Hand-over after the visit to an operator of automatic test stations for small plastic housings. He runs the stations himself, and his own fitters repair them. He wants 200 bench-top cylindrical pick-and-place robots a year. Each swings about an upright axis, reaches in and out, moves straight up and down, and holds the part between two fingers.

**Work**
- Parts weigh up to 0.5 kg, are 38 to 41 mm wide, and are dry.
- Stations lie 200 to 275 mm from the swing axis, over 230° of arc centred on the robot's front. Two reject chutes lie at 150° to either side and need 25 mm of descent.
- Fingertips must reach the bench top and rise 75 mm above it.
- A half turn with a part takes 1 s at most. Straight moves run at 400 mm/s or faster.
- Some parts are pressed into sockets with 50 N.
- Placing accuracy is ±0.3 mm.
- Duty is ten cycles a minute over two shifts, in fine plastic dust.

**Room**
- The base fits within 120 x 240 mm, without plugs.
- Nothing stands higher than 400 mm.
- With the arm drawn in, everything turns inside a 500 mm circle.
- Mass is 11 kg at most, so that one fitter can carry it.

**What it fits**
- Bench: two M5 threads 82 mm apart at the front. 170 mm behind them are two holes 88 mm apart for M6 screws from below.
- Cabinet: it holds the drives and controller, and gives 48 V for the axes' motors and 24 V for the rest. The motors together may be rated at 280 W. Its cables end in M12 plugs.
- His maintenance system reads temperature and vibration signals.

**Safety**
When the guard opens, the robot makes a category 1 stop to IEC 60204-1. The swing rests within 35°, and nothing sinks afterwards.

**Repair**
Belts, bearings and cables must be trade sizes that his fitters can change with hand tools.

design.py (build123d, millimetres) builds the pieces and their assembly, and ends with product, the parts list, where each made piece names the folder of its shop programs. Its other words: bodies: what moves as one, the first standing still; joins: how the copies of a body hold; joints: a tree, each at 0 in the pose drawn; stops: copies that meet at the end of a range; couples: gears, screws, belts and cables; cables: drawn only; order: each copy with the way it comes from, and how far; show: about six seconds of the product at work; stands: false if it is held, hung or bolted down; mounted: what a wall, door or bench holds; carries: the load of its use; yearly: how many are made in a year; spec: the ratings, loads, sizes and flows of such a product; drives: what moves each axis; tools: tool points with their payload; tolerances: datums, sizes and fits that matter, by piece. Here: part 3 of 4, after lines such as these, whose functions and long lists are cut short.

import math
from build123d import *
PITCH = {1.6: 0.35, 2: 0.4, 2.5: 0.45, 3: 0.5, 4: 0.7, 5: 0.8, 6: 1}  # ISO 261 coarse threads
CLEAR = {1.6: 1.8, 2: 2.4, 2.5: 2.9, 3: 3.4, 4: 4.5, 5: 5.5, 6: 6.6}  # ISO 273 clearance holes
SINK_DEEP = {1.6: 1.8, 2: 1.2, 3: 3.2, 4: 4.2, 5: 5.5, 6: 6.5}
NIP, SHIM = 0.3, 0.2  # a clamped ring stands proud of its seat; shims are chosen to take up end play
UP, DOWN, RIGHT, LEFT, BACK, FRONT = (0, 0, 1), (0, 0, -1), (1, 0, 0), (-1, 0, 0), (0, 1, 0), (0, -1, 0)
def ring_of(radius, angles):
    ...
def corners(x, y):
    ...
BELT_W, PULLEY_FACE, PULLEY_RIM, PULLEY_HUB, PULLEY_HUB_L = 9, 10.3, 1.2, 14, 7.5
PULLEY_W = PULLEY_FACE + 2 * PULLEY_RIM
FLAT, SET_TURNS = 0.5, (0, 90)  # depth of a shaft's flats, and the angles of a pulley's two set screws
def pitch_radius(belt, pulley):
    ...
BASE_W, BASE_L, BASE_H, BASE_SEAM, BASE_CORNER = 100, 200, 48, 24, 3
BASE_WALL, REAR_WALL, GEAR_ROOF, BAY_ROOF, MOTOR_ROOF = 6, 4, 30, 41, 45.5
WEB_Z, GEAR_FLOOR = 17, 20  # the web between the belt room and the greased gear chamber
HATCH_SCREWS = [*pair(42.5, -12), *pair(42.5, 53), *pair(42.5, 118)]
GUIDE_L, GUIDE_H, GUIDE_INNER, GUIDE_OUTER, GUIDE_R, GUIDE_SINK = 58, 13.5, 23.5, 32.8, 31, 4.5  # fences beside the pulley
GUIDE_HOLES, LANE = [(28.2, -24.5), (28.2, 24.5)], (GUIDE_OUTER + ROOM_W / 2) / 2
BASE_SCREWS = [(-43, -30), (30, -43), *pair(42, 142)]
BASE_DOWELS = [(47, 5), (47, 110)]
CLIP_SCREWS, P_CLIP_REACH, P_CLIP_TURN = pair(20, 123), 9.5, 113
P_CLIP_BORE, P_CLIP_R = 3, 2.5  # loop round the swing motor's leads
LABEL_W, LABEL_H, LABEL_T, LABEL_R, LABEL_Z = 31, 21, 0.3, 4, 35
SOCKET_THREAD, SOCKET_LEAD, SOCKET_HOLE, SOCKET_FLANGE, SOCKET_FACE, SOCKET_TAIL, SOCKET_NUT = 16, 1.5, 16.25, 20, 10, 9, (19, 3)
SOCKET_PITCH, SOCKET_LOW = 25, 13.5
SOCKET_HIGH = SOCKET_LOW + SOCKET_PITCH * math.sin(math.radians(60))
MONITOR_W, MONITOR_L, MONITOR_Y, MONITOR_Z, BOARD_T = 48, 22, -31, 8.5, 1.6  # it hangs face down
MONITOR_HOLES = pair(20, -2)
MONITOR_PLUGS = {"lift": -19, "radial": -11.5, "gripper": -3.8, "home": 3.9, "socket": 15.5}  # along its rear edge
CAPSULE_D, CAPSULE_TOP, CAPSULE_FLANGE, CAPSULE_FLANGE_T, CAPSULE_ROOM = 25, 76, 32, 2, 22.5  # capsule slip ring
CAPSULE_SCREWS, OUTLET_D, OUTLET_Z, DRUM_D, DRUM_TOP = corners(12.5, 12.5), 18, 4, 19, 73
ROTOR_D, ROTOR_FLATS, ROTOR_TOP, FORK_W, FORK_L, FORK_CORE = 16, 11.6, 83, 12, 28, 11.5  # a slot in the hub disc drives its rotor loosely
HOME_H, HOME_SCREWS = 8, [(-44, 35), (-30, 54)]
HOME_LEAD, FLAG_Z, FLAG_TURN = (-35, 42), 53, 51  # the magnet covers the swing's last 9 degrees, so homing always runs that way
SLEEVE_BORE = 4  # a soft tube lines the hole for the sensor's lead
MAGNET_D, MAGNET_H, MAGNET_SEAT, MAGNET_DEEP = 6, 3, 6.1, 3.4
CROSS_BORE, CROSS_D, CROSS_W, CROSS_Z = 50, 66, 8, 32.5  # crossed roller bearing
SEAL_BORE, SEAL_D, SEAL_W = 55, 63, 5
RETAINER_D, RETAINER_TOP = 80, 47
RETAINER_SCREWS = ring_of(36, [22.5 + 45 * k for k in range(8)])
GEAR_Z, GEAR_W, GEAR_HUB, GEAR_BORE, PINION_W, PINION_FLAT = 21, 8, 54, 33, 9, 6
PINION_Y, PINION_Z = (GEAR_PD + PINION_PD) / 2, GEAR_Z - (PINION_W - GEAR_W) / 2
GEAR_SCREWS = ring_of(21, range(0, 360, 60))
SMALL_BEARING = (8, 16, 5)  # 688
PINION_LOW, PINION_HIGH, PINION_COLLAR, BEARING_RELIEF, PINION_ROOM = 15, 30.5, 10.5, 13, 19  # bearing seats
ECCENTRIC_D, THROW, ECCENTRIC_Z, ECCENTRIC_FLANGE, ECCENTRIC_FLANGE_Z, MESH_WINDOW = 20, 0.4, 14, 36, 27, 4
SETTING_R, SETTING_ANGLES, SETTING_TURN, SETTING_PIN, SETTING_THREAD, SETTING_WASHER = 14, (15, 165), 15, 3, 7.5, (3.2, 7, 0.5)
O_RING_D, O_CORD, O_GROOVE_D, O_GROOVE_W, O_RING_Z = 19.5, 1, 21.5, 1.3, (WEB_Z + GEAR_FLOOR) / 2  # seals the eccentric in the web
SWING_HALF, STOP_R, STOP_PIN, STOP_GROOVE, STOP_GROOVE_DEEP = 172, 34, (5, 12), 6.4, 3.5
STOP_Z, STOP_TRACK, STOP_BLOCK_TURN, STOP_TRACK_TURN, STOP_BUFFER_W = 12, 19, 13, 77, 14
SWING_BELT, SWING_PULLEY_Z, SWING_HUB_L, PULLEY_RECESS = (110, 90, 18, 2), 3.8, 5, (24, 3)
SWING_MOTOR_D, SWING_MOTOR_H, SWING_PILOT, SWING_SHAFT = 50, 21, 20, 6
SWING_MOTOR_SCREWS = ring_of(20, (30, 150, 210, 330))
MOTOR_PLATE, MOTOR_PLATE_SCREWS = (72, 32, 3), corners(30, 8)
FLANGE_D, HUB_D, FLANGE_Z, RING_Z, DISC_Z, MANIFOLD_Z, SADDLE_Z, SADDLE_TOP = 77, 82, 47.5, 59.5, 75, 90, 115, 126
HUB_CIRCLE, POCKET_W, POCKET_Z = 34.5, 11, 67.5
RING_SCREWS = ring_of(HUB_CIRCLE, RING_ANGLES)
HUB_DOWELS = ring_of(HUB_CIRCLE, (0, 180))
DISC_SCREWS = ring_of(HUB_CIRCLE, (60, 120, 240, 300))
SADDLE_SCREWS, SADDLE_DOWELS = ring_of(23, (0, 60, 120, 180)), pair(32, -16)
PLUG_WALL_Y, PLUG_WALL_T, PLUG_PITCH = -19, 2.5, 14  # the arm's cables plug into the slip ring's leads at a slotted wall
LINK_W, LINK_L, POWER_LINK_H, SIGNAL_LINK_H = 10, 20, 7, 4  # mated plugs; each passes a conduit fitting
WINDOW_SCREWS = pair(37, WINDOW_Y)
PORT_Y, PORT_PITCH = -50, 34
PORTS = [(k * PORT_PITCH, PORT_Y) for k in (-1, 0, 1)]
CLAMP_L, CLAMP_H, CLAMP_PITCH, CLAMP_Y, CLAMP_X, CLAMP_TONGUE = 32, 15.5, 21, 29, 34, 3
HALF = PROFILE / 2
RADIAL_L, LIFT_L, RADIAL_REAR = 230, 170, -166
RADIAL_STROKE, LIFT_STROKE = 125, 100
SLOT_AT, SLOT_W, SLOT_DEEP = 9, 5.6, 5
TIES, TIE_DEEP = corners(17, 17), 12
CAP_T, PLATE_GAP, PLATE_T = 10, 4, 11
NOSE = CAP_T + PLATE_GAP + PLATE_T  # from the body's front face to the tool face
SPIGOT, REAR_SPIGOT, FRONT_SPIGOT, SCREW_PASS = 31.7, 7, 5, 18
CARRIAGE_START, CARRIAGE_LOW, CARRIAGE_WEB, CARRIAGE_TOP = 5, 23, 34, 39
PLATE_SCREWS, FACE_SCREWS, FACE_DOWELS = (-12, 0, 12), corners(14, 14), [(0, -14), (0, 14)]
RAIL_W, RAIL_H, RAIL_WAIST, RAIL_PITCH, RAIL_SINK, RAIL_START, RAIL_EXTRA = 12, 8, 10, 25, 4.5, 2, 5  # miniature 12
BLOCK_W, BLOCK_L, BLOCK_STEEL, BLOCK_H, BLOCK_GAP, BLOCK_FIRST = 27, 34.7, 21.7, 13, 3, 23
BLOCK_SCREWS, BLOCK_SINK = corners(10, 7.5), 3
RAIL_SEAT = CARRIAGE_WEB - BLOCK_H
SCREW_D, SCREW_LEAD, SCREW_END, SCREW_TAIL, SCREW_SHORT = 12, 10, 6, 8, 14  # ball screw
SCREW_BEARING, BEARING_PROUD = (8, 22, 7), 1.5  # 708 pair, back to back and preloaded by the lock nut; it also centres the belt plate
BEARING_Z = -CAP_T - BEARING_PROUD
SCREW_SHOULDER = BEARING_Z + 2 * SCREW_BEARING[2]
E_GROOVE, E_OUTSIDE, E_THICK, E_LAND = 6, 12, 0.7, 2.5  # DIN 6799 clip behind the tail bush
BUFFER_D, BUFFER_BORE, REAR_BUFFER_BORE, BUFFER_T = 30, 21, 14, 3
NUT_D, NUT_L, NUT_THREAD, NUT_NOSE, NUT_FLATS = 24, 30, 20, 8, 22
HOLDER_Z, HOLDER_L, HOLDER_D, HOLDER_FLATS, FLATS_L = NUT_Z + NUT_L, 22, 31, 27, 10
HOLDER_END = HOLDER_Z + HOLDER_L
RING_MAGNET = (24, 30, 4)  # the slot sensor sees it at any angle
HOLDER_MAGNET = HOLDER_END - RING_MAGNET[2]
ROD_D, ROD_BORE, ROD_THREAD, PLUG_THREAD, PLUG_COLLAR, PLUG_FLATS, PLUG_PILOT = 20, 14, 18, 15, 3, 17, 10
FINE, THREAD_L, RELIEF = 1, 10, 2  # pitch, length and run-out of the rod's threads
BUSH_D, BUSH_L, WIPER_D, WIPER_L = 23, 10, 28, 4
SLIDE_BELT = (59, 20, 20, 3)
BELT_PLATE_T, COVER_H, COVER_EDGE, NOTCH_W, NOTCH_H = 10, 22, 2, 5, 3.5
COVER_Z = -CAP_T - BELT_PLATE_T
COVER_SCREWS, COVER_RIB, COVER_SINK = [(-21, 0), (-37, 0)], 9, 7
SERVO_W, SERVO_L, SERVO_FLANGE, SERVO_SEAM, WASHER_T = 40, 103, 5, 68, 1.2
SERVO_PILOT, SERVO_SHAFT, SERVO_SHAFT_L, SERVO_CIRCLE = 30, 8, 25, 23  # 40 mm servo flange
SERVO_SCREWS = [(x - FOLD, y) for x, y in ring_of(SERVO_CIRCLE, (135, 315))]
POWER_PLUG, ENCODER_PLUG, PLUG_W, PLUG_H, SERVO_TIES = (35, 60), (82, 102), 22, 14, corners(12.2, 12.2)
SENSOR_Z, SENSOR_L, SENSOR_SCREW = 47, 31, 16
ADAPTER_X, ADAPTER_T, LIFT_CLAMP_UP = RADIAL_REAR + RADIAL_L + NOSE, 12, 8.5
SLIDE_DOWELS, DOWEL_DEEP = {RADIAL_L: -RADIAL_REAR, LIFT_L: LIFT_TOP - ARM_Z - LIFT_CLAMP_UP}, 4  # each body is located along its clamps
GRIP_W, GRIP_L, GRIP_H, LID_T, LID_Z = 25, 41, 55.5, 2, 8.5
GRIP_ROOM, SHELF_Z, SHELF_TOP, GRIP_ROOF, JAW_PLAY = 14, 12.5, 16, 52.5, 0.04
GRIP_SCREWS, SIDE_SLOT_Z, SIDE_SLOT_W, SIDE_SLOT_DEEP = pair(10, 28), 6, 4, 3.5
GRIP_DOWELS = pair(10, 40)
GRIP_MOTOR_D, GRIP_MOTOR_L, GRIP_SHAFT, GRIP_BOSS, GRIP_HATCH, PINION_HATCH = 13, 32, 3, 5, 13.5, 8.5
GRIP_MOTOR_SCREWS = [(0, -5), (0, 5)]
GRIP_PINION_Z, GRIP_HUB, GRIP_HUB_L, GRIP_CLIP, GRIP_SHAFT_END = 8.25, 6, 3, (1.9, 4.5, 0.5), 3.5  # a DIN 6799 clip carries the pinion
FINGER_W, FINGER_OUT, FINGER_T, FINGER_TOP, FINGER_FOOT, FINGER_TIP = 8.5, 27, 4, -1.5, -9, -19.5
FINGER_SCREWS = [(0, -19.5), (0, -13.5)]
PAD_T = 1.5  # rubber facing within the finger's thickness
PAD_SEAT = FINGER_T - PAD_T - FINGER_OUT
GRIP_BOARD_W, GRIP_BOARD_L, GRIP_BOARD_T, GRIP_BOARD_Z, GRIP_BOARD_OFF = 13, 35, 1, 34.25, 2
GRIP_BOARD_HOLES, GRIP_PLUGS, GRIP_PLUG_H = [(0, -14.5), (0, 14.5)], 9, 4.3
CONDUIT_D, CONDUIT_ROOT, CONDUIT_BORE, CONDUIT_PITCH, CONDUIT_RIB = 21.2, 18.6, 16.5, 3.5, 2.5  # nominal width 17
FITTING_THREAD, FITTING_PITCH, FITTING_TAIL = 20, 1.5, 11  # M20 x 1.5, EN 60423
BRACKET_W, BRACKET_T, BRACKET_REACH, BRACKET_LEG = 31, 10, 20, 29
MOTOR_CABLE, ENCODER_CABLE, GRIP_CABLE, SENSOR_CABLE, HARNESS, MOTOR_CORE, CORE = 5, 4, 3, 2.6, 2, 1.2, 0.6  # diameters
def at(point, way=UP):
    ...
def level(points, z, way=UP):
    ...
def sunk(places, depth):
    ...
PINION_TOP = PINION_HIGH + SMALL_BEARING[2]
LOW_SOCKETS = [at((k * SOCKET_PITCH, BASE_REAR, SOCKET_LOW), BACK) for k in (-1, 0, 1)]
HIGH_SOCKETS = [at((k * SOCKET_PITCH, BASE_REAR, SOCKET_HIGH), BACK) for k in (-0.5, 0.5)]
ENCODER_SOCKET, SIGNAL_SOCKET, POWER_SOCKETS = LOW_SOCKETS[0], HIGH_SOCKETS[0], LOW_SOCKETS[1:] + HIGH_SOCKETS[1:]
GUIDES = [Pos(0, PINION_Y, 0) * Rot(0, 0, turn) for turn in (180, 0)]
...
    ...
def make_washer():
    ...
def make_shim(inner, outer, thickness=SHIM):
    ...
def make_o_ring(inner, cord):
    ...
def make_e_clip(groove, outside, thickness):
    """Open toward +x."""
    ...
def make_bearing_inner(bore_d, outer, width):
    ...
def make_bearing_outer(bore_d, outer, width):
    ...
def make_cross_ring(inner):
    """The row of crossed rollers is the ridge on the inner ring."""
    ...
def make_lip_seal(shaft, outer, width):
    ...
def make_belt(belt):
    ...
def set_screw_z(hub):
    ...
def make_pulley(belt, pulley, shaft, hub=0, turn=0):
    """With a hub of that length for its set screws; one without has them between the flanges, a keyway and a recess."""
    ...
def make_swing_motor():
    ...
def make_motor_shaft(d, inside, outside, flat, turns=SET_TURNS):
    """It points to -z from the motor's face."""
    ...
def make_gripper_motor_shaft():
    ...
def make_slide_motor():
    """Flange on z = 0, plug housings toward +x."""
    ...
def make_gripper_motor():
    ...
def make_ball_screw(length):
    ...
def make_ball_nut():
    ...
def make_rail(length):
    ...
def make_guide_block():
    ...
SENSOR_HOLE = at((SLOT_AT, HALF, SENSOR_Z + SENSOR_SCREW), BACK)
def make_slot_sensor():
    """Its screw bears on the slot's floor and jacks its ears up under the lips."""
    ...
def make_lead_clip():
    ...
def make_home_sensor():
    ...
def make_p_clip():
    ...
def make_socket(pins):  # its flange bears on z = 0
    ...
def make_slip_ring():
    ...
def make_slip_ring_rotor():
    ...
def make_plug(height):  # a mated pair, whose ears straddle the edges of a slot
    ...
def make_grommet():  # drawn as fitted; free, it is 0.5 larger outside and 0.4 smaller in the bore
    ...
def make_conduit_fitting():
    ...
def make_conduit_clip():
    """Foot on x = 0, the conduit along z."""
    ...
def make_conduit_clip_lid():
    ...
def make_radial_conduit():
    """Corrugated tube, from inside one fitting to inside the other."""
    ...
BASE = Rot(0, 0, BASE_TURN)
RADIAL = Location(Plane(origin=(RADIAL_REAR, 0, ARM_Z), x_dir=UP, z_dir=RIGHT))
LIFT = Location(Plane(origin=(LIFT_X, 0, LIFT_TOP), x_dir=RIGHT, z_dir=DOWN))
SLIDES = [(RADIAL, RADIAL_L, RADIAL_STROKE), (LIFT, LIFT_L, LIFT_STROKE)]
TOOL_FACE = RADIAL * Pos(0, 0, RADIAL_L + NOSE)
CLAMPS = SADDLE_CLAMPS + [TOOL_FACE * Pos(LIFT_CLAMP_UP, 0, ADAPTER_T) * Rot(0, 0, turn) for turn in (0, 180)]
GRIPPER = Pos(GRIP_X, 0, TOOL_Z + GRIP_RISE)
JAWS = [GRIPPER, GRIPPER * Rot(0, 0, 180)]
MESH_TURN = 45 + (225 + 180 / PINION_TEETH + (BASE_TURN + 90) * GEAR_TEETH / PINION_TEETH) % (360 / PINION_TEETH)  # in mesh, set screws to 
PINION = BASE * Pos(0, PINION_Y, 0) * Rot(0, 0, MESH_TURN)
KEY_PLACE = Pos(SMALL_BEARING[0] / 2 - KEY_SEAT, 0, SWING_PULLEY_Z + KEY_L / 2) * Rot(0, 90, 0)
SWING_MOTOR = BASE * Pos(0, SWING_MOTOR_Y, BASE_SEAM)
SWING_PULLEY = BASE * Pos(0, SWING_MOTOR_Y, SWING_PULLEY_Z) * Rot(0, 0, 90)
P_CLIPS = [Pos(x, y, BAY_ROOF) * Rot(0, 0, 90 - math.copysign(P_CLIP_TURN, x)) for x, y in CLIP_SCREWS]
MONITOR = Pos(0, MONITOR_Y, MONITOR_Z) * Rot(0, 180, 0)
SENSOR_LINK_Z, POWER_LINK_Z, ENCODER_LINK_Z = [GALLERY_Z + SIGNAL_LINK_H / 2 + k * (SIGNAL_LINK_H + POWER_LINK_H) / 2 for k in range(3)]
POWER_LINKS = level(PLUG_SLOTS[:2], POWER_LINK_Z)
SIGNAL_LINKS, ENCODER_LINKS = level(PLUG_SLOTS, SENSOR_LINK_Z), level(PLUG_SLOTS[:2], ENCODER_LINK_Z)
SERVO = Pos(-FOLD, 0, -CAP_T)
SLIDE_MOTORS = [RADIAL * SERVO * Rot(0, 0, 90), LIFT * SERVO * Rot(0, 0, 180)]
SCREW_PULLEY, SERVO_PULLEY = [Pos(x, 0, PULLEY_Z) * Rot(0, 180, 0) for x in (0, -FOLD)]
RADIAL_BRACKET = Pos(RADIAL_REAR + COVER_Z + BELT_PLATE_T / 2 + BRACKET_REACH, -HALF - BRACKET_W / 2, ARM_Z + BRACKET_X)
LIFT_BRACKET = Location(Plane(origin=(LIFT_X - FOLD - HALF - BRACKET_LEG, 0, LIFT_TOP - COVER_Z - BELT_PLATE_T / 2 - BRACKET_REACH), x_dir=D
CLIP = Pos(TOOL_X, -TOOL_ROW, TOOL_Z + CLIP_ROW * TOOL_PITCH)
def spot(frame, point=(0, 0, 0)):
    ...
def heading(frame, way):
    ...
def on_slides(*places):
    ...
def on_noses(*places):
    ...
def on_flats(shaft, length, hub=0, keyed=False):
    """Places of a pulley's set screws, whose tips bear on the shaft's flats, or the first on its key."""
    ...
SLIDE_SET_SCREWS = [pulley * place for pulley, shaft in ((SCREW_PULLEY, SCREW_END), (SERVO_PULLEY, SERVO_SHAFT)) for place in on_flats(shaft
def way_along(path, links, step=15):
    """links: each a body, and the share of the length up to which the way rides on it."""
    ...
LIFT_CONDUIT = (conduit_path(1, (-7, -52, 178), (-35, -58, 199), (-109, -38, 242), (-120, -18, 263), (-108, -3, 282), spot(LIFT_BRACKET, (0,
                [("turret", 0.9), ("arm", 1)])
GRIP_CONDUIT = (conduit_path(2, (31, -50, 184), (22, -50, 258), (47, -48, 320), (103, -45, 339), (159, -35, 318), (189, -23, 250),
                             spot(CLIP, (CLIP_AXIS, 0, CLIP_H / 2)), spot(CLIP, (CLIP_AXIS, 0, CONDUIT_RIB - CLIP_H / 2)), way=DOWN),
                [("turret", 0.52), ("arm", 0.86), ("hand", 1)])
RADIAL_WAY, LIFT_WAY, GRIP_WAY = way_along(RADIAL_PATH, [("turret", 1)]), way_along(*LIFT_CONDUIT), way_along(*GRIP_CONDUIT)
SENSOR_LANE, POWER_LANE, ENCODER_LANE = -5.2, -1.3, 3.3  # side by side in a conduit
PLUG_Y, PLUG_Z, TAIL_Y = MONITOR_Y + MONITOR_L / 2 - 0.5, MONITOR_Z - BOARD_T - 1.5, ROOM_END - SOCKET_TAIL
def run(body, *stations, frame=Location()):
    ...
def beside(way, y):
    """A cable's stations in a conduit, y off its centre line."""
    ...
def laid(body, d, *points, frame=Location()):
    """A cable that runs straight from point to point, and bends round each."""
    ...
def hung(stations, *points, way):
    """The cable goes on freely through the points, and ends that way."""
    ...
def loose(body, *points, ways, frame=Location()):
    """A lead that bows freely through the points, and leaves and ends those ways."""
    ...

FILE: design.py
def riser(d, z, way, lane):
    """From its plug in the manifold's gallery up into a conduit, and along it."""
    port, face = Vector(way[0][1]), PLUG_WALL_Y - LINK_L / 2
    x = round(port.X / PORT_PITCH) * PLUG_PITCH
    corner = [(x, face - 8.3, z)] if x else []
    return laid("turret", d, (x, face, z), *corner, (port.X, port.Y + lane, z), (port.X, port.Y + lane, SADDLE_TOP)) + beside(way, lane)


def slide_cables(way):
    return [riser(d, z, way, lane) for d, z, lane in
            ((MOTOR_CABLE, POWER_LINK_Z, POWER_LANE), (ENCODER_CABLE, ENCODER_LINK_Z, ENCODER_LANE), (SENSOR_CABLE, SENSOR_LINK_Z, SENSOR_LANE))]


def cable(d, stations, finish="black rubber"):
    return {"d": d, "finish": finish, "through": stations}


def four_cores(d, stations):
    """Single cores, bundled round one way."""
    return [cable(d, [[body, spot(Pos(Vector(point) + Vector(way).cross(Vector(UP)).normalized() * x), (0, 0, z)), way] for body, point, way in stations])
            for x, z in corners(d / 2, d / 2)]


def flexing_conduit(path, links):
    ribs = [run(body, *[(point + way * side * CONDUIT_RIB / 2, way) for side in (-1, 1)]) for body, point, way in way_along(path, links, CONDUIT_PITCH)]
    return [cable(CONDUIT_ROOT, beside(way_along(path, links), 0), GREY), *[cable(CONDUIT_D, rib, GREY) for rib in ribs]]


def base_wiring():
    """Power runs along the right wall and signals along the left, outside the motor plate's screws; all is laid in through the hatch."""
    plug = {name: (-x, PLUG_Y, PLUG_Z) for name, x in MONITOR_PLUGS.items()}
    encoder, signal, radial, lift, swing = [(socket.position.X, TAIL_Y, socket.position.Z) for socket in (ENCODER_SOCKET, SIGNAL_SOCKET, *POWER_SOCKETS)]
    turn = TAIL_Y - 6.5

    def to_slip_ring(socket, side, z, leaves, joins):
        return [socket, (socket[0], leaves, socket[2]), (side * LANE, joins, z), (side * LANE, 1, z), (side * OUTLET_D / 2, 1, z)]

    def to_motor(x, z, side, clip):
        return [(x, TAIL_Y, z), (x, turn, z), *[spot(clip, (P_CLIP_REACH, side * y, -P_CLIP_R)) for y in (13, -12.5)]]

    runs = [(MOTOR_CABLE, to_slip_ring(radial, 1, 6, 123, 119)), (MOTOR_CABLE, to_slip_ring(lift, 1, 12.4, 132.5, 115)),
            (ENCODER_CABLE, to_slip_ring(encoder, -1, 8.5, 132.5, 115)),
            (HARNESS, to_motor(encoder[0] - 2, SOCKET_LOW + 4, -1, P_CLIPS[0])),
            (HARNESS, [signal, (signal[0], turn, SOCKET_HIGH), *[(x, y, PLUG_Z) for x, y in ((signal[0], turn), (-LANE, 116), (-LANE, 0), (plug["socket"][0], -14))], plug["socket"]]),
            (SENSOR_CABLE, [(*HOME_LEAD, BASE_H), *[(x, y, 11.9) for x, y in (HOME_LEAD, (HOME_LEAD[0], 10), (-17, -4))], (plug["home"][0], -15.5, PLUG_Z), plug["home"]])]
    outlets = zip(("gripper", "radial", "lift"), ring_of(OUTLET_D / 2, (-80, -50, -22)))
    return [*[cable(d, laid("base", d, *points, frame=BASE)) for d, points in runs],
            *four_cores(MOTOR_CORE, laid("base", HARNESS, *to_motor(swing[0], SOCKET_HIGH, 1, P_CLIPS[1]), frame=BASE)),
            *[cable(HARNESS, loose("base", (x, y, PLUG_Z + 2), plug[name], ways=((x, y, 0), FRONT), frame=BASE)) for name, (x, y) in outlets]]


def rotor_wiring():
    leads = []
    for link in POWER_LINKS + SIGNAL_LINKS + ENCODER_LINKS:
        x, y, z = spot(link, (0, LINK_L / 2, 0))
        row = (z - POWER_LINK_Z) / 2.5 + 1
        leads.append(cable(HARNESS, laid("turret", HARNESS, (x / 3, row, ROTOR_TOP), (0.8 * x, row, z), (0.8 * x, y, z))))
    return leads


def wiring():
    (radial_power, radial_encoder, radial_lead), (lift_power, lift_encoder, lift_lead) = slide_cables(RADIAL_WAY), slide_cables(LIFT_WAY)
    (radial_power_entry, radial_encoder_entry), (lift_power_entry, lift_encoder_entry) = [
        [spot(motor, (SERVO_W / 2 + PLUG_H / 2, 0, plug[0])) for plug in (POWER_PLUG, ENCODER_PLUG)] for motor in SLIDE_MOTORS]
    radial_sensor, lift_sensor = [spot(frame, (SLOT_AT, HALF - 1.3, SENSOR_Z)) for frame in (RADIAL, LIFT)]
    (_, plug_y, supply_z), (_, _, motor_z) = [spot(GRIP_BOARD, (0, y, GRIP_BOARD_T + GRIP_PLUG_H)) for y in (GRIP_PLUGS, -GRIP_PLUGS)]
    motor_top = SHELF_TOP + GRIP_MOTOR_L
    lift_lead = hung(lift_lead, (-10, -5, 292), (8, -3.5, 294), (24, -5, 293), (43, -21.5, 290), (57, -25, 287.5), (91, -27, 280), (121, -27, 267),
                     (131, -23.5, 257), lift_sensor, way=(0, 0.2, -1))
    return [
        # The two conduits that flex are bought NW 17 like the radial one, cut to 315 and 450, and locked in their fittings and the clip.
        # At those lengths they reach over both strokes, bowed to no less than R 40 and R 67; the gripper's then leans on the lift slide.
        *flexing_conduit(*LIFT_CONDUIT), *flexing_conduit(*GRIP_CONDUIT), *base_wiring(), *rotor_wiring(),
        cable(MOTOR_CABLE, hung(radial_power, (-160, -39, 128), (-163, -37, 112), (-158.5, -34.5, 97), radial_power_entry, way=(1, 0.3, 0))),
        cable(ENCODER_CABLE, hung(radial_encoder, (-165, -37, 128), (-163, -42, 104), (-144, -39, 79), (-114, -35, 74), radial_encoder_entry, way=(0.7, 0.3, 0.65))),
        cable(SENSOR_CABLE, hung(radial_lead, (-160, -43, 112), (-156.5, -41.5, 97), (-138, -42, 85), (-121, -38, 107), (-132, -30, 141),
                                 (-128, -26, 154), radial_sensor, way=(0.85, 0.5, 0.05))),
        cable(MOTOR_CABLE, hung(lift_power, (15, -1.5, 289), (31, -0.5, 283), lift_power_entry, way=(0.2, 0, -1))),
        cable(ENCODER_CABLE, hung(lift_encoder, (16, 3, 293), (32, 8, 286), (35, 15, 268), (31, 12, 244), lift_encoder_entry, way=(0.4, -0.6, -0.7))),
        cable(SENSOR_CABLE, lift_lead),
        cable(SENSOR_CABLE + 1.4, [station for station in lift_lead if 26 < station[1][0] < 60], "white plastic"),
        cable(GRIP_CABLE, hung(riser(GRIP_CABLE, SENSOR_LINK_Z, GRIP_WAY[:-1], 0), (184, -19, 179), (176, -14, 168), (168, -3, 171), (164, 2, 190), (168, 20, 196),
                               (171, 26, 186), (176, 15, 173), (179.5, 2, 165.5), spot(GRIPPER, (0, 0, GRIP_ROOF)), way=DOWN)),
        *[cable(CORE, laid("hand", CORE, (0.6 * x, 0, GRIP_ROOF), (0.6 * x, 0, motor_top + 2), (x, 10, motor_top + 2), (x, 10, supply_z), (x, plug_y, supply_z), frame=GRIPPER))
          for x in (-1.5, -0.5, 0.5, 1.5)],
        *[cable(CORE, laid("hand", CORE, (x, plug_y, motor_z), (x, 7.4, motor_z), (6 * x, 7.4, motor_top + 2.5), (6 * x, 0, motor_top + 2.5), (6 * x, 0, motor_top), frame=GRIPPER))
          for x in (-0.5, 0.5)]]


if __name__ == "__main__":
    screw = {(size, length): make_cap_screw(size, length) for size, lengths in
             {1.6: [4], 2.5: [5, 6, 12], 3: [5, 8, 10, 12, 16, 20, 30, 35], 4: [8, 10, 16, 20, 25, 30], 5: [16, 25, 40], 6: [16]}.items() for length in lengths}
    dowel = {size: make_pin(*size) for size in ((3, 10), (3, 16), (4, 10), (4, 16), (4, 30))}
    grub = {length: make_set_screw(3, length) for length in (4, 10)}
    lid_screw, nut, lock_nut = make_pan_screw(2, 5), make_nut(4, 7, 3.2), make_nut(8, 13, 4)
    small_inner, small_outer = make_bearing_inner(*SMALL_BEARING), make_bearing_outer(*SMALL_BEARING)
    screw_inner, screw_outer = make_bearing_inner(*SCREW_BEARING), make_bearing_outer(*SCREW_BEARING)
    block, ball_nut = make_guide_block(), make_ball_nut()

    def copies(piece, places, frame=Location()):
        return [frame * place * piece for place in places]

    assembly = Compound(children=[
        BASE * make_base_lower(),  # Base lower-1
        BASE * make_base_upper(),  # Base upper-1
        *copies(screw[4, 30], level(BASE_SCREWS, BASE_H - SINK_DEEP[4]), BASE),  # Base screw
        *copies(dowel[3, 16], level(BASE_DOWELS, BASE_SEAM - 8), BASE),  # Base dowel
        BASE * make_base_hatch(),  # Base hatch-1
        *copies(make_countersunk_screw(3, 8), level(HATCH_SCREWS, 0.14, DOWN), BASE),  # Hatch screw
        *copies(make_cable_guide(), GUIDES, BASE),  # Cable guide
        *copies(screw[3, 12], level(GUIDE_SCREWS, WEB_Z - GUIDE_H + GUIDE_SINK, DOWN), BASE),  # Guide screw
        BASE * Pos(0, 0, STOP_Z) * make_stop_block(),  # Stop block-1
        BASE * Pos(0, -STOP_R, STOP_Z) * make_pin(*STOP_PIN),  # Stop pin-1
        *copies(make_stop_buffer(), [Pos(0, 0, STOP_Z) * Rot(0, 0, turn) for turn in (0, -STOP_BLOCK_TURN - STOP_TRACK_TURN)], BASE),  # Stop buffer
        BASE * make_slip_ring(),  # Slip ring-1
        Location() * make_slip_ring_rotor(),  # Slip ring rotor-1
        *copies(screw[3, 5], level(CAPSULE_SCREWS, WEB_Z - CAPSULE_FLANGE_T, DOWN), BASE),  # Slip ring screw
        BASE * Pos(0, -BASE_W / 2, LABEL_Z) * Rot(90, 0, 0) * make_label(),  # Label-1
        *copies(make_socket(6), sunk(POWER_SOCKETS, REAR_WALL), BASE),  # Power socket
        BASE * ENCODER_SOCKET * Pos(0, 0, -REAR_WALL) * make_socket(17),  # Encoder socket-1
        BASE * SIGNAL_SOCKET * Pos(0, 0, -REAR_WALL) * make_socket(12),  # Signal socket-1
        *copies(make_nut(SOCKET_THREAD, *SOCKET_NUT), LOW_SOCKETS + HIGH_SOCKETS, BASE),  # Socket nut
        BASE * MONITOR * make_monitor_board(),  # Monitor board-1
        *copies(screw[2.5, 5], level(MONITOR_HOLES, BOARD_T), BASE * MONITOR),  # Monitor screw
        BASE * Pos(*HOME_LEAD, WEB_Z) * make_ring(SLEEVE_BORE, CLEAR[5], BASE_H - WEB_Z),  # Lead sleeve-1
        BASE * make_home_sensor(),  # Home sensor-1
        *copies(screw[3, 10], level(HOME_SCREWS, BASE_H + HOME_H - BLOCK_SINK), BASE),  # Home screw
        *copies(make_p_clip(), P_CLIPS, BASE),  # P-clip
        *copies(make_countersunk_screw(4, 16), level(CLIP_SCREWS, BASE_H - 0.02), BASE),  # P-clip screw
        *copies(nut, [Pos(x, y, BAY_ROOF - 2) * Rot(180, 0, 30) for x, y in CLIP_SCREWS], BASE),  # P-clip nut
        Pos(0, 0, CROSS_Z) * make_cross_ring(False),  # Table bearing outer-1
        Pos(0, 0, CROSS_Z) * make_cross_ring(True),  # Table bearing inner-1
        BASE * make_bearing_retainer(),  # Bearing retainer-1
        *copies(screw[3, 8], level(RETAINER_SCREWS, RETAINER_TOP - SINK_DEEP[3]), BASE),  # Retainer screw
        Pos(0, 0, RETAINER_TOP - SEAL_W) * make_lip_seal(SEAL_BORE, SEAL_D, SEAL_W),  # Table seal-1
        Location() * make_spindle(),  # Spindle-1

        FLAG * Pos(0, 0, -MAGNET_DEEP) * make_pin(MAGNET_D, MAGNET_H),  # Home magnet-1
        Location() * make_hollow_gear(),  # Hollow gear-1
        *copies(screw[3, 12], level(GEAR_SCREWS, GEAR_Z + SINK_DEEP[3], DOWN)),  # Gear screw
        PINION * make_pinion_shaft(),  # Pinion shaft-1
        BASE * Pos(THROW, PINION_Y, 0) * make_eccentric(),  # Eccentric-1
        *copies(make_shim(*SETTING_WASHER), level(SETTING_SCREWS, ECCENTRIC_FLANGE_Z, DOWN), BASE),  # Eccentric washer
        *copies(screw[3, 10], level(SETTING_SCREWS, ECCENTRIC_FLANGE_Z - SETTING_WASHER[2], DOWN), BASE),  # Eccentric screw
        BASE * Pos(THROW, PINION_Y, O_RING_Z) * make_o_ring(O_RING_D, O_CORD),  # Eccentric seal-1
        BASE * Pos(0, PINION_Y, PINION_TOP) * make_shim(13, 19),  # Pinion shim-1
        *copies(small_outer, [Pos(0, 0, PINION_HIGH), Pos(0, 0, PINION_LOW)], PINION),  # Pinion bearing outer
        *copies(small_inner, [Pos(0, 0, PINION_HIGH), Pos(0, 0, PINION_LOW)], PINION),  # Pinion bearing inner
        PINION * Pos(0, 0, SWING_PULLEY_Z) * make_pulley(SWING_BELT, 0, SMALL_BEARING[0], turn=90 - MESH_TURN),  # Pinion pulley-1
        PINION * KEY_PLACE * make_key(),  # Pinion key-1
        *copies(grub[10], on_flats(SMALL_BEARING[0], 10, keyed=True), PINION * Pos(0, 0, SWING_PULLEY_Z)),  # Pinion set screw
        SWING_MOTOR * Pos(0, 0, -MOTOR_PLATE[2]) * make_motor_plate(),  # Motor plate-1
        *copies(screw[4, 10], level(MOTOR_PLATE_SCREWS, -MOTOR_PLATE[2], DOWN), SWING_MOTOR),  # Motor plate screw
        SWING_MOTOR * make_swing_motor(),  # Swing motor-1
        SWING_MOTOR * Rot(0, 0, 90) * make_motor_shaft(SWING_SHAFT, 18, BASE_SEAM - SWING_PULLEY_Z, PULLEY_W + SWING_HUB_L),  # Swing motor shaft-1
        *copies(screw[3, 8], level(SWING_MOTOR_SCREWS, -MOTOR_PLATE[2], DOWN), SWING_MOTOR),  # Swing motor screw
        SWING_PULLEY * make_pulley(SWING_BELT, 1, SWING_SHAFT, SWING_HUB_L),  # Swing pulley-1
        *copies(grub[4], on_flats(SWING_SHAFT, 4, SWING_HUB_L), SWING_PULLEY),  # Swing set screw
        BASE * Pos(0, PINION_Y, SWING_PULLEY_Z + PULLEY_W / 2) * Rot(0, 0, 90) * make_belt(SWING_BELT),  # Swing belt-1

        Location() * make_hub_ring(),  # Hub ring-1
        *copies(screw[4, 16], level(RING_SCREWS, POCKET_Z)),  # Ring screw
        Location() * make_hub_disc(),  # Hub disc-1
        *copies(screw[4, 20], level(DISC_SCREWS, MANIFOLD_Z - SINK_DEEP[4])),  # Disc screw
        *copies(dowel[4, 30], level(HUB_DOWELS, RING_Z - 7)),  # Hub dowel
        Location() * make_manifold(),  # Manifold-1
        Pos(0, 0, MANIFOLD_Z) * make_manifold_cover(),  # Manifold cover-1
        *copies(make_countersunk_screw(3, 8), level(WINDOW_SCREWS, MANIFOLD_Z + 0.14, DOWN)),  # Manifold cover screw
        *copies(make_plug(POWER_LINK_H), POWER_LINKS),  # Power plug
        *copies(make_plug(SIGNAL_LINK_H), SIGNAL_LINKS),  # Signal plug
        *copies(make_plug(SIGNAL_LINK_H), ENCODER_LINKS),  # Encoder plug
        Location() * make_saddle(),  # Saddle-1
        *copies(screw[5, 40], level(SADDLE_SCREWS, SADDLE_TOP - SINK_DEEP[5])),  # Saddle screw
        *copies(dowel[4, 16], level(SADDLE_DOWELS, SADDLE_Z - 8)),  # Saddle dowel
        *copies(dowel[4, 10], sunk([frame * dowel_hole(length) for frame, length, _ in SLIDES], DOWEL_DEEP - 0.5)),  # Slide dowel
        *copies(make_profile_clamp(), CLAMPS),  # Profile clamp
        *copies(screw[5, 25], [clamp * hole for clamp in CLAMPS for hole in level(CLAMP_HOLES, CLAMP_H)]),  # Clamp screw

        RADIAL * make_radial_body(),  # Radial body-1
        RADIAL * make_radial_carriage(),  # Radial carriage-1
        RADIAL * make_rail(RADIAL_L),  # Radial rail-1
        *copies(block, [Pos(0, 0, z) for z in block_places(RADIAL_L, RADIAL_STROKE)], RADIAL),  # Radial block
        *copies(screw[3, 8], rail_holes(RADIAL_L, RAIL_SEAT + RAIL_H - RAIL_SINK), RADIAL),  # Radial rail screw
        RADIAL * Rot(0, 0, 90) * make_ball_screw(RADIAL_L),  # Radial ball screw-1
        RADIAL * ball_nut,  # Radial ball nut-1
        RADIAL * make_radial_rod(),  # Radial rod-1
        RADIAL * Pos(0, 0, HOLDER_END) * make_stop_tube(),  # Stop tube-1
        LIFT * make_lift_body(),  # Lift body-1
        LIFT * make_lift_carriage(),  # Lift carriage-1
        LIFT * make_rail(LIFT_L),  # Lift rail-1
        *copies(block, [Pos(0, 0, z) for z in block_places(LIFT_L, LIFT_STROKE)], LIFT),  # Lift block
        *copies(screw[3, 8], rail_holes(LIFT_L, RAIL_SEAT + RAIL_H - RAIL_SINK), LIFT),  # Lift rail screw
        LIFT * Rot(0, 0, 90) * make_ball_screw(LIFT_L),  # Lift ball screw-1
        LIFT * ball_nut,  # Lift ball nut-1
        LIFT * make_lift_rod(),  # Lift rod-1
        LIFT * make_lead_clip(),  # Lead clip-1
        *copies(grub[10], sunk(SIDE_HOLES, -3.5), LIFT),  # Blanking screw

        *copies(make_rear_cap(), on_slides(Location())),  # Rear cap
        *copies(screw_outer, on_slides(Pos(0, 0, BEARING_Z + SCREW_BEARING[2]), Pos(0, 0, BEARING_Z))),  # Screw bearing outer
        *copies(screw_inner, on_slides(Pos(0, 0, BEARING_Z + SCREW_BEARING[2]), Pos(0, 0, BEARING_Z))),  # Screw bearing inner
        *copies(make_shim(16, 22), on_slides(Pos(0, 0, BEARING_Z - SHIM))),  # Screw shim
        *copies(lock_nut, on_slides(at((0, 0, BEARING_Z), DOWN))),  # Lock nut
        *copies(make_rear_buffer(), on_slides(Pos(0, 0, REAR_SPIGOT))),  # Rear buffer
        *copies(make_buffer(), on_noses(Pos(0, 0, -FRONT_SPIGOT - BUFFER_T))),  # Buffer
        *copies(make_nut_holder(), on_slides(Location())),  # Nut holder
        *copies(make_ring(*RING_MAGNET), on_slides(Pos(0, 0, HOLDER_MAGNET))),  # Slide magnet
        *copies(make_tail_bush(), on_noses(Pos(0, 0, -SCREW_SHORT))),  # Tail bush
        *copies(make_e_clip(E_GROOVE, E_OUTSIDE, E_THICK), on_noses(Pos(0, 0, SCREW_TAIL - SCREW_SHORT))),  # Tail clip
        *copies(make_rod_end(), on_noses(Pos(0, 0, NOSE - PLATE_T))),  # Rod end
        *copies(make_front_cap(), on_noses(Location())),  # Front cap
        *copies(make_ring(ROD_D, BUSH_D, BUSH_L), on_noses(Pos(0, 0, CAP_T - WIPER_L - BUSH_L))),  # Rod bush
        *copies(make_lip_seal(ROD_D - 0.06, WIPER_D, WIPER_L), on_noses(Pos(0, 0, CAP_T - WIPER_L))),  # Rod wiper
        *copies(screw[4, 16], on_noses(*level(TIES, CAP_T - SINK_DEEP[4]))),  # Front cap screw
        *copies(make_front_plate(), on_noses(Pos(0, 0, NOSE - PLATE_T))),  # Front plate
        *copies(screw[6, 16], on_noses(Pos(0, 0, NOSE - SINK_DEEP[6]))),  # Rod screw
        *copies(screw[3, 8], [frame * hole for frame, length, _ in SLIDES for hole in sunk(plate_holes(length), BLOCK_SINK)]),  # Front plate screw
        *copies(screw[3, 5], [frame * hole for frame, length, stroke in SLIDES for hole in sunk(block_holes(length, stroke), BLOCK_SINK)]),  # Block screw
        *copies(make_belt_plate(), on_slides(Location())),  # Belt plate
        *copies(screw[4, 25], on_slides(*level(TIES, COVER_Z + SINK_DEEP[4], DOWN))),  # Belt plate screw
        *copies(make_slide_motor(), SLIDE_MOTORS),  # Slide motor
        *copies(make_motor_shaft(SERVO_SHAFT, 65, SERVO_SHAFT_L, 18), on_slides(SERVO * Rot(0, 0, 90))),  # Slide motor shaft
        *copies(screw[4, 16], on_slides(*level(SERVO_SCREWS, SERVO_FLANGE + WASHER_T - CAP_T))),  # Slide motor screw
        *copies(make_washer(), on_slides(*level(SERVO_SCREWS, SERVO_FLANGE - CAP_T))),  # Slide motor washer
        *copies(nut, on_slides(*[Pos(x, y, COVER_Z + NOTCH_H) * Rot(180, 0, 0) for x, y in SERVO_SCREWS])),  # Slide motor nut
        *copies(make_pulley(SLIDE_BELT, 0, SCREW_END, PULLEY_HUB_L), on_slides(SCREW_PULLEY)),  # Screw pulley
        *copies(make_pulley(SLIDE_BELT, 1, SERVO_SHAFT, PULLEY_HUB_L), on_slides(SERVO_PULLEY)),  # Motor pulley
        *copies(grub[4], on_slides(*SLIDE_SET_SCREWS)),  # Pulley set screw
        *copies(make_belt(SLIDE_BELT), on_slides(SCREW_PULLEY * Pos(0, 0, PULLEY_W / 2))),  # Slide belt
        *copies(make_belt_cover(), on_slides(Location())),  # Belt cover
        *copies(screw[3, 20], on_slides(*level(COVER_SCREWS, COVER_Z - COVER_H + COVER_SINK, DOWN))),  # Cover screw
        *copies(make_slot_sensor(), on_slides(Location())),  # Slot sensor
        *copies(screw[2.5, 6], on_slides(SENSOR_HOLE * Pos(0, 0, 6 - SLOT_DEEP))),  # Sensor screw

        TOOL_FACE * make_adapter_plate(),  # Adapter plate-1
        *copies(screw[5, 16], level(FACE_SCREWS, ADAPTER_T - SINK_DEEP[5]), TOOL_FACE),  # Adapter screw
        *copies(dowel[4, 16], level(FACE_DOWELS, -8), TOOL_FACE),  # Adapter dowel
        *copies(make_conduit_bracket(), [RADIAL_BRACKET, LIFT_BRACKET]),  # Conduit bracket
        *copies(screw[3, 35], [RADIAL * hole for hole in sunk(SIDE_HOLES, -BRACKET_W)] + [LIFT * hole for hole in sunk(END_HOLES, -BRACKET_LEG)]),  # Bracket screw
        *copies(make_conduit_fitting(), [*level(PORTS, SADDLE_TOP), RADIAL_BRACKET, LIFT_BRACKET]),  # Conduit fitting
        Location() * make_radial_conduit(),  # Radial conduit-1
        CLIP * make_conduit_clip(),  # Conduit clip-1
        CLIP * make_conduit_clip_lid(),  # Conduit clip lid-1
        CLIP * at((4, 0, 0), RIGHT) * screw[4, 10],  # Conduit clip screw-1

        GRIPPER * make_gripper_adapter(),  # Gripper adapter-1
        *copies(screw[4, 8], sunk(GRIP_ADAPTER_HOLES, SINK_DEEP[4]), GRIPPER),  # Gripper adapter screw
        *copies(dowel[3, 10], [at((-GRIP_W / 2 - 5.5, y, z), RIGHT) for y, z in GRIP_DOWELS], GRIPPER),  # Gripper dowel
        GRIPPER * make_gripper_body(),  # Gripper body-1
        *copies(screw[3, 30], [at((GRIP_W / 2, y, z), RIGHT) for y, z in GRIP_SCREWS], GRIPPER),  # Gripper screw
        GRIPPER * Pos(0, 0, SHELF_TOP) * make_gripper_motor(),  # Gripper motor-1
        GRIPPER * Pos(0, 0, SHELF_TOP) * make_gripper_motor_shaft(),  # Gripper motor shaft-1
        *copies(screw[1.6, 4], level(GRIP_MOTOR_SCREWS, SHELF_Z + SINK_DEEP[1.6], DOWN), GRIPPER),  # Gripper motor screw
        GRIPPER * Pos(0, 0, GRIP_PINION_Z) * make_gripper_pinion(),  # Gripper pinion-1
        GRIPPER * Pos(0, 0, GRIP_PINION_Z - GRIP_HUB_L - GRIP_CLIP[2]) * Rot(0, 0, 90) * make_e_clip(*GRIP_CLIP),  # Gripper pinion clip-1
        *copies(make_jaw(), JAWS),  # Jaw
        *copies(make_finger(), JAWS),  # Finger
        *copies(make_finger_pad(), [jaw * Pos(0, PAD_SEAT + PAD_T, FINGER_TIP) * Rot(90, 0, 0) for jaw in JAWS]),  # Finger pad
        *copies(screw[2.5, 12], [jaw * hole for jaw in JAWS for hole in level(FINGER_SCREWS, FINGER_FOOT, DOWN)]),  # Finger screw
        GRIPPER * make_front_lid(),  # Front lid-1
        GRIPPER * make_rear_lid(),  # Rear lid-1
        *copies(lid_screw, sunk(lid_holes(GRIP_L / 2 + LID_T) + lid_holes(-GRIP_L / 2 - LID_T)[:-1], SINK_DEEP[2]), GRIPPER),  # Lid screw
        GRIPPER * sunk(lid_holes(-GRIP_L / 2 - LID_T), SINK_DEEP[2])[-1] * lid_screw,  # Sealed screw-1
        GRIPPER * GRIP_BOARD * make_gripper_board(),  # Gripper board-1
        *copies(lid_screw, level(GRIP_BOARD_HOLES, GRIP_BOARD_T), GRIPPER * GRIP_BOARD),  # Gripper board screw
        GRIPPER * make_grommet(),  # Grommet-1
    ])


# ================================================================ product
def names(piece, last, first=1):
    return [f"{piece}-{k}" for k in range(first, last + 1)]


def made(piece, material="aluminium 6061-T6", finish="#d4d5d7 anodised aluminium", **more):
    return {piece: {"folder": piece.lower().replace(" ", "_"), "material": material, "finish": finish, **more}}


def unit(name, material, finish, grams, *threads, **more):
    return {"bought": name, "material": material, "finish": finish, "grams": grams, **({"threads": list(threads)} if threads else {}), **more}


def thread(place, d, depth, pitch=None, male=False):
    return {"male": male, "d": d, "pitch": pitch or PITCH[d], "from": spot(place), "to": spot(place, (0, 0, -depth))}


def pulley_unit(belt, pulley, shaft, grams, hub=0):
    rim = PULLEY_HUB / 2 if hub else pitch_radius(belt, pulley) - belt[3]
    name = f"timing pulley {'HTD 3M' if belt[3] == 3 else 'GT 2M'}, {belt[1 + pulley]} teeth, 9 mm belt, bore {shaft}{'' if hub else ' with keyway'}, two set screws"
    return unit(name, "aluminium 6061", "aluminium", grams,
                *[thread(Rot(0, 0, turn) * at((rim, 0, set_screw_z(hub)), RIGHT), 3, rim - shaft / 2) for turn in SET_TURNS])


def socket_unit(name):
    return unit(name, "brass, nickel plated", "nickel", 20, thread(Pos(0, 0, SOCKET_FACE), SOCKET_THREAD, SOCKET_FACE, SOCKET_LEAD, True))


def put(what, way=None, travel=40, frame=Location(), **more):
    step = {"put": [what] if isinstance(what, str) else what, **more}
    return {**step, "from": heading(frame, way), "travel": travel} if way else step


def slide_entries(k, side, fixed, moving):
    """Pieces, bodies, joins, joints and steps of the radial (1) or the lift (2) slide."""
    frame, length, stroke = SLIDES[k - 1]
    axis, along = side.lower(), heading(frame, UP)
    body, carriage, rail, ball_screw, nut, rod = [f"{side} {piece}-1" for piece in ("body", "carriage", "rail", "ball screw", "ball nut", "rod")]
    blocks, rail_screws = names(f"{side} block", 2), names(f"{side} rail screw", len(rail_holes(length, 0)))
    stop_tube = ["Stop tube-1"] if k == 1 else []

    def own(*pieces, each=1):
        return [name for piece in pieces for name in names(piece, k * each, (k - 1) * each + 1)]

    def step(what, way=None, travel=40, **more):
        return put(what, way, travel, frame, **more)

    inner, outer = own("Screw bearing inner", each=2), own("Screw bearing outer", each=2)
    buffers, grubs = own("Rear buffer", "Buffer"), own("Pulley set screw", each=4)
    screw_name = f"ball screw and nut 12 x 10, nose thread M20 x 1, thread {length - SCREW_SHORT - SCREW_SHOULDER:.0f} long, 2.5 kN"
    rail_name = f"profile rail and carriage miniature 12, standard, {length + RAIL_EXTRA} long, 2.84 kN"
    return {
        "pieces": {
            **made(f"{side} body", "aluminium 6063-T6"), **made(f"{side} carriage", finish=BLUE),
            **made(f"{side} rod", "stainless steel 304", "ground steel", threads=[
                thread(Pos(0, 0, HOLDER_END - RELIEF), ROD_THREAD, THREAD_L - RELIEF, FINE, True),
                thread(Pos(0, 0, length + NOSE - PLATE_T - PLUG_COLLAR), PLUG_THREAD, THREAD_L + RELIEF, FINE)]),
            f"{side} rail": unit(rail_name, "bearing steel", "ground steel", round(0.65 * (length + RAIL_EXTRA))),
            f"{side} block": unit(rail_name, "bearing steel", "ground steel", 34, *[thread(at((CARRIAGE_WEB, y, z), RIGHT), 3, 3.5) for y, z in BLOCK_SCREWS]),
            f"{side} rail screw": {"bought": "ISO4762 M3x8"},
            f"{side} ball screw": unit(screw_name, "bearing steel", "bright steel", round(0.8 * length), thread(Pos(0, 0, BEARING_Z + 0.5), 8, 5, FINE, True)),
            f"{side} ball nut": unit(screw_name, "bearing steel", "grey steel", 80, thread(Pos(0, 0, HOLDER_Z + NUT_NOSE), NUT_THREAD, NUT_NOSE, FINE, True))},
        "fixed": [body, rail, *rail_screws, *outer, *buffers, *own("Front cap screw", "Belt plate screw", each=4),
                  *own("Screw shim", "Rear cap", "Front cap", "Rod bush", "Rod wiper", "Belt plate", "Slide motor", "Slide belt", "Belt cover", "Slot sensor", "Sensor screw", "Conduit bracket"),
                  *own("Slide motor screw", "Slide motor washer", "Slide motor nut", "Cover screw", "Bracket screw", each=2)],
        "moving": [carriage, nut, rod, *blocks, *stop_tube, *own("Nut holder", "Slide magnet", "Rod end", "Front plate", "Rod screw"),
                   *own("Front plate screw", each=3), *own("Block screw", each=8)],
        "bodies": {f"{axis} screw": [ball_screw, *inner, *grubs[:2], *own("Lock nut", "Tail bush", "Tail clip", "Screw pulley")],
                   f"{axis} rotor": [*own("Slide motor shaft", "Motor pulley"), *grubs[2:]]},
        "joins": [[buffers[0], *own("Rear cap"), "glue"], [buffers[1], *own("Front cap"), "glue"], [*own("Slide magnet", "Nut holder"), "glue"],
                  [*own("Tail bush"), ball_screw, "press"], [*own("Rod bush", "Front cap"), "press"], [*own("Rod wiper", "Front cap"), "press"],
                  *[[tube, rod, "glue"] for tube in stop_tube]],
        "joints": [{"name": axis, "type": "slide", "on": fixed, "moves": moving, "at": spot(frame, (RAIL_SEAT + RAIL_H / 2, 0, BLOCK_FIRST)), "axis": along, "range": [0, stroke]},
                   {"name": f"{axis} screw", "type": "hinge", "on": fixed, "moves": f"{axis} screw", "at": spot(frame), "axis": along},
                   {"name": f"{axis} rotor", "type": "hinge", "on": fixed, "moves": f"{axis} rotor", "at": spot(frame * SERVO), "axis": along}],
        "stops": [{"joint": axis, "at": 0, "between": [nut, buffers[0]]}, {"joint": axis, "at": stroke, "between": [*(stop_tube or own("Nut holder")), buffers[1]]}],
        "couples": [{"follows": f"{axis} screw", "drive": axis, "ratio": -360 / SCREW_LEAD, "between": [ball_screw, nut], "unit": True},
                    {"follows": f"{axis} rotor", "drive": f"{axis} screw", "ratio": SLIDE_BELT[1] / SLIDE_BELT[2],
                     "between": own("Motor pulley", "Screw pulley"), "belt": f"Slide belt-{k}"}],
        # 0.32 N m at 3000 rpm on a lead of 10 mm at 85 % gives 170 N at 500 mm/s; the drive's limit of 5 A gives the peak
        "drives": [{"joint": axis, "by": own("Slide motor", "Slide motor shaft"), "rated": 170, "peak": 300, "speed": 500, "brake": True}],
        "order": [
            {"group": f"{axis} screw unit", "steps": [
                step(own("Rear cap")), step([outer[0], inner[0]], DOWN), step([outer[1], inner[1]], DOWN), step(buffers[0], UP),
                step([ball_screw, nut], UP, 60), step(own("Lock nut"), DOWN), step(own("Nut holder"), UP, length), step(own("Slide magnet"), UP, length),
                step(own("Tail bush"), UP), step(own("Tail clip"), LEFT), step(rod, UP, length),
                *[step(tube, UP, length) for tube in stop_tube], step(own("Rod end"), UP)]},
            {"group": f"{axis} front cap", "steps": [step(own("Front cap")), step(own("Rod bush"), UP), step(own("Rod wiper"), UP), step(buffers[1], DOWN)]},
            {"group": f"{axis} belt set", "steps": [step(own("Screw pulley", "Motor pulley")), step(own("Slide belt"), in_place="wound")]},
            {"group": f"{axis} slide", "steps": [
                step(body), step(own("Slot sensor"), DOWN, 90), step(own("Sensor screw"), BACK), step(rail, RIGHT), step(rail_screws, RIGHT), step(blocks, UP, length + 10),
                step(f"@{axis} screw unit", DOWN, length + 30), step(own("Screw shim"), DOWN), step(own("Belt plate"), DOWN), step(own("Belt plate screw", each=4), DOWN),
                step(f"@{axis} front cap", UP), step(own("Front cap screw", each=4), UP), step(carriage, RIGHT), step(own("Block screw", each=8), RIGHT),
                step(own("Front plate"), UP), step(own("Front plate screw", each=3), RIGHT), step(own("Rod screw"), UP),
                step(own("Slide motor", "Slide motor shaft"), UP), step(own("Slide motor nut", each=2), DOWN),
                step(own("Slide motor washer", each=2), UP, 110), step(own("Slide motor screw", each=2), UP, 120),
                step(f"@{axis} belt set", DOWN), step(grubs[::2], LEFT, 10), step(grubs[1::2], BACK, 10),
                step(own("Belt cover"), DOWN), step(own("Cover screw", each=2), DOWN)]}]}


BLUE, BLACK, GREY = "#0f6cb0 anodised aluminium", "#262628 anodised aluminium", "#626365 plastic"
TABLE_BEARING = "crossed roller bearing 50 x 66 x 8, split outer ring, 5.1 kN, 7.2 kN static"
PAIRED_BEARING = "angular contact ball bearing 708 AC, 8 x 22 x 7, sealed, matched in pairs (DB), preload 30 N, 2.9 kN, 1.2 kN static"
SWING_SERVO = "flat brushless servo motor 50 x 21, 48 V 63 W, 0.2 N m, 3000 rpm, with serial encoder"
SLIDE_SERVO = "servo motor 40 mm frame, 48 V 100 W, 0.32 N m, 3000 rpm (5000 at most), with serial encoder and 24 V spring brake"
GRIP_MOTOR = "planetary gear motor 13 mm, 275:1, 24 V 3 W, 53 ohm, 1.8 mH, 0.14 A continuous, 50 rpm idle, 0.35 N m at 0.11 A"
SLIP_RING = "capsule slip ring 25 mm for servo drives, gold contacts, 8 x 5 A and 24 x 2 A, 250 rpm, with screened leads"
CONDUIT_HOLDER = "conduit holder with lid NW 17"
STANDARD = {
    "ISO4762 M1.6x4": ["Gripper motor screw"], "ISO4762 M2.5x5": ["Monitor screw"], "ISO4762 M2.5x6": ["Sensor screw"], "ISO4762 M2.5x12": ["Finger screw"],
    "ISO4762 M3x5": ["Block screw", "Slip ring screw"], "ISO4762 M3x8": ["Retainer screw", "Swing motor screw", "Front plate screw"], "ISO4762 M3x10": ["Home screw", "Eccentric screw"],
    "ISO4762 M3x12": ["Gear screw", "Guide screw"], "ISO4762 M3x20": ["Cover screw"], "ISO4762 M3x30": ["Gripper screw"], "ISO4762 M3x35": ["Bracket screw"],
    "ISO4762 M4x8": ["Gripper adapter screw"], "ISO4762 M4x10": ["Motor plate screw", "Conduit clip screw"],
    "ISO4762 M4x16": ["Ring screw", "Front cap screw", "Slide motor screw"], "ISO4762 M4x20": ["Disc screw"], "ISO4762 M4x25": ["Belt plate screw"],
    "ISO4762 M4x30": ["Base screw"], "ISO4762 M5x16": ["Adapter screw"], "ISO4762 M5x25": ["Clamp screw"], "ISO4762 M5x40": ["Saddle screw"],
    "ISO4762 M6x16": ["Rod screw"], "ISO10642 M4x16": ["P-clip screw"], "ISO7045 M2x5": ["Lid screw", "Gripper board screw"],
    "ISO4026 M3x4": ["Swing set screw", "Pulley set screw"], "ISO4026 M3x10": ["Pinion set screw", "Blanking screw"],
    "ISO4032 M4": ["P-clip nut", "Slide motor nut"], "ISO4035 M8x1": ["Lock nut"],
    "ISO2338 3x10": ["Gripper dowel"], "ISO2338 3x16": ["Base dowel"], "ISO2338 4x10": ["Slide dowel"],
    "ISO2338 4x16": ["Saddle dowel", "Adapter dowel"], "ISO2338 4x30": ["Hub dowel"],
    "BEARING 688": ["Pinion bearing outer", "Pinion bearing inner"],
    "ISO10642 M3x8": ["Hatch screw", "Manifold cover screw"], "ISO7089 M3": ["Eccentric washer"], "DIN6799 6": ["Tail clip"], "DIN6799 1.9": ["Gripper pinion clip"],
    "MAGNET 6x3": ["Home magnet"]}
SOCKET_PATH = [heading(BASE, (0, -SOCKET_FACE - 0.5, 0)), [0, 0, -BASE_H]]
radial, lift = slide_entries(1, "Radial", "turret", "arm"), slide_entries(2, "Lift", "arm", "hand")

product = {
    "name": "Cylindrical pick-and-place robot",
    "yearly": 200,
    "pieces": {
        **made("Base lower", finish=BLACK), **made("Base upper", finish=BLACK), **made("Bearing retainer", finish=BLACK), **made("Label", "PET", "white plastic"),
        **made("Base hatch", "aluminium 5052-H32", BLACK), **made("Eccentric", "stainless steel 303", "stainless steel"), **made("Cable guide", "acetal (POM)", "white plastic"),
        **made("Spindle"), **made("Hollow gear", "alloy steel 42CrMo4", "steel"), **made("Pinion shaft", "alloy steel 42CrMo4", "steel"),
        **made("Stop block", finish="aluminium"), **made("Stop buffer", "rubber NBR", "black rubber"), **made("Manifold cover", "aluminium 5052-H32"),
        **made("Motor plate", "aluminium 5052-H32", "aluminium"), **made("Monitor board", "FR4", "green plastic"),
        **made("Hub ring"), **made("Hub disc"), **made("Manifold"), **made("Saddle"), **made("Profile clamp"), **made("Adapter plate"), **made("Conduit bracket"),
        **radial["pieces"], **lift["pieces"],
        **made("Rear cap", finish=BLUE), **made("Front cap", finish=BLUE), **made("Front plate", finish=BLUE), **made("Belt plate"), **made("Belt cover"),
        **made("Nut holder", finish="aluminium", threads=[thread(at((0, 0, HOLDER_Z), DOWN), NUT_THREAD, 9.5, FINE), thread(Pos(0, 0, HOLDER_END), ROD_THREAD, 10.5, FINE)]),
        **made("Rod end", "stainless steel 303", "stainless steel", threads=[
            thread(Pos(0, 0, -PLUG_COLLAR - RELIEF), PLUG_THREAD, THREAD_L - RELIEF, FINE, True), thread(Pos(0, 0, 1.5), 6, 14.5)]),
        **made("Tail bush", "acetal (POM)", "white plastic"), **made("Stop tube", finish="aluminium"), **made("Buffer", "rubber NBR", "black rubber"),
        **made("Rear buffer", "rubber NBR", "black rubber"), **made("Finger pad", "rubber NBR", "#c6c7c9 rubber"),
        **made("Gripper adapter"), **made("Gripper body", finish=BLACK), **made("Front lid", finish=BLACK), **made("Rear lid", finish=BLACK),
        **made("Jaw", "alloy steel 42CrMo4", "nickel"), **made("Finger"), **made("Gripper pinion", "alloy steel 42CrMo4", "steel"), **made("Gripper board", "FR4", "green plastic"),
        **{piece: {"bought": standard, "finish": "stainless steel"} for standard, pieces in STANDARD.items() for piece in pieces},
        "Sealed screw": {"bought": "ISO7045 M2x5", "finish": "#8c1c30 paint"},
        "Slide motor washer": unit("DIN 7980 lock washer 4", "spring steel", "zinc steel", 0.2),
        "Pinion shim": unit("shim ring 13 x 19 x 0.2, steel, DIN 988", "steel", "steel", 0.24),
        "Screw shim": unit("shim ring 16 x 22 x 0.2, steel, DIN 988", "steel", "steel", 0.28),
        "Table bearing outer": unit(TABLE_BEARING, "bearing steel", "ground steel", 42),
        "Table bearing inner": unit(TABLE_BEARING, "bearing steel", "ground steel", 38),
        "Screw bearing outer": unit(PAIRED_BEARING, "bearing steel", "ground steel", 8),
        "Screw bearing inner": unit(PAIRED_BEARING, "bearing steel", "ground steel", 4),
        "Table seal": unit("rotary shaft seal 55 x 63 x 5, NBR", "rubber NBR", "black rubber", 6),
        "Swing motor": unit(SWING_SERVO, "steel", "black paint", 190, *[thread(place, 3, 6) for place in level(SWING_MOTOR_SCREWS, 0, DOWN)]),
        "Swing motor shaft": unit(SWING_SERVO, "steel", "steel", 8),
        "Slide motor": unit(SLIDE_SERVO, "aluminium", "#1e1e20 paint", 640),
        "Slide motor shaft": unit(SLIDE_SERVO, "steel", "steel", 36),
        "Gripper motor": unit(GRIP_MOTOR, "steel", "steel", 24, *[thread(place, 1.6, 3) for place in level(GRIP_MOTOR_SCREWS, 0, DOWN)]),
        "Gripper motor shaft": unit(GRIP_MOTOR, "steel", "steel", 1),
        "Slip ring": unit(SLIP_RING, "aluminium", "black paint", 60), "Slip ring rotor": unit(SLIP_RING, "PA6", "black plastic", 25),
        "Stop pin": unit("hardened dowel pin 5 m6 x 12, steel, ISO 8734", "steel", "ground steel", 1.8),
        "Pinion key": unit("parallel key DIN6885 A 2 x 2 x 10, steel C45", "steel C45", "steel", 0.3),
        "Eccentric seal": {"bought": "ORING 19.5x1", "finish": "black rubber"},
        "Slide magnet": unit("ring magnet 30 x 24 x 4, magnetised along, neodymium", "neodymium magnet", "nickel", 7.6),
        "Pinion pulley": pulley_unit(SWING_BELT, 0, SMALL_BEARING[0], 80), "Swing pulley": pulley_unit(SWING_BELT, 1, SWING_SHAFT, 4, SWING_HUB_L),
        "Screw pulley": pulley_unit(SLIDE_BELT, 0, SCREW_END, 10, PULLEY_HUB_L), "Motor pulley": pulley_unit(SLIDE_BELT, 1, SERVO_SHAFT, 9, PULLEY_HUB_L),
        "Swing belt": unit("timing belt round-tooth 2 mm, 9 wide, endless, 220 long, 110 teeth", "rubber", "black rubber", 2.8, flexible=True),
        "Slide belt": unit("timing belt round-tooth 3 mm, 9 wide, endless, 177 long, 59 teeth", "rubber", "black rubber", 3.5, flexible=True),
        "Rod bush": unit("wrapped composite bush 20 x 23 x 10", "steel, PTFE lined", "bronze", 7),
        "Rod wiper": unit("rod wiper 20 x 28 x 4, polyurethane", "rubber", "black rubber", 1.5),
        "Slot sensor": unit("magnetic slot sensor 24 V, PNP, normally closed", "PA6", "black plastic", 3, thread(SENSOR_HOLE, 2.5, SLOT_DEEP - 0.4)),
        "Home sensor": unit("magnetic block sensor 24 V, PNP, normally closed", "PA6", "black plastic", 9),
        "Lead sleeve": unit("silicone sleeving, bore 4, wall 0.8, 31 long", "silicone rubber", "black rubber", 0.4),
        "Lead clip": unit("cable clip for a 5.6 mm slot", "PA6", "black plastic", 0.2),
        "P-clip": unit("nylon P-clip 3 mm, 8 wide, M4", "PA6", "black plastic", 0.3),
        "Power socket": socket_unit("circular connector M12 M, 6 pins, panel, rear mount, with leads, 630 V, 8 A"),
        "Encoder socket": socket_unit("circular connector M12 A, 17 pins, panel, rear mount, with leads, 30 V, 1.5 A"),
        "Signal socket": socket_unit("circular connector M12 A, 12 pins, panel, rear mount, with leads, 30 V, 1.5 A"),
        "Socket nut": unit("lock nut M16 x 1.5, 19 across flats, for a panel socket", "brass, nickel plated", "nickel", 2.8,
                           thread(Pos(0, 0, SOCKET_NUT[1]), SOCKET_THREAD, SOCKET_NUT[1], SOCKET_LEAD)),
        "Power plug": unit("wire-to-wire connector pair, 3 mm pitch, 6 ways, keyed and latched, with panel ears, 250 V, 5 A", "PA6", "black plastic", 2),
        # the encoders' 5 V plugs have a key of their own, so that none fits a 24 V one
        "Signal plug": unit("wire-to-wire connector pair, 1.5 mm pitch, 5 ways, keyed (code A) and latched, with panel ears, 50 V, 1 A", "PA6", "white plastic", 1),
        "Encoder plug": unit("wire-to-wire connector pair, 1.5 mm pitch, 5 ways, keyed (code B) and latched, with panel ears, 50 V, 1 A", "PA6", "black plastic", 1),
        "Grommet": unit("rubber cable entry plug 13.5 mm, for a 3 mm cable", "rubber", "black rubber", 0.7),

        "Conduit fitting": unit("straight conduit fitting NW 17, M20 x 1.5, with locking clip", "PA6", GREY, 14, thread(Location(), FITTING_THREAD, FITTING_TAIL, FITTING_PITCH, True)),
        "Radial conduit": unit("corrugated conduit NW 17, 21.2 outside", "PA6", GREY, 12),
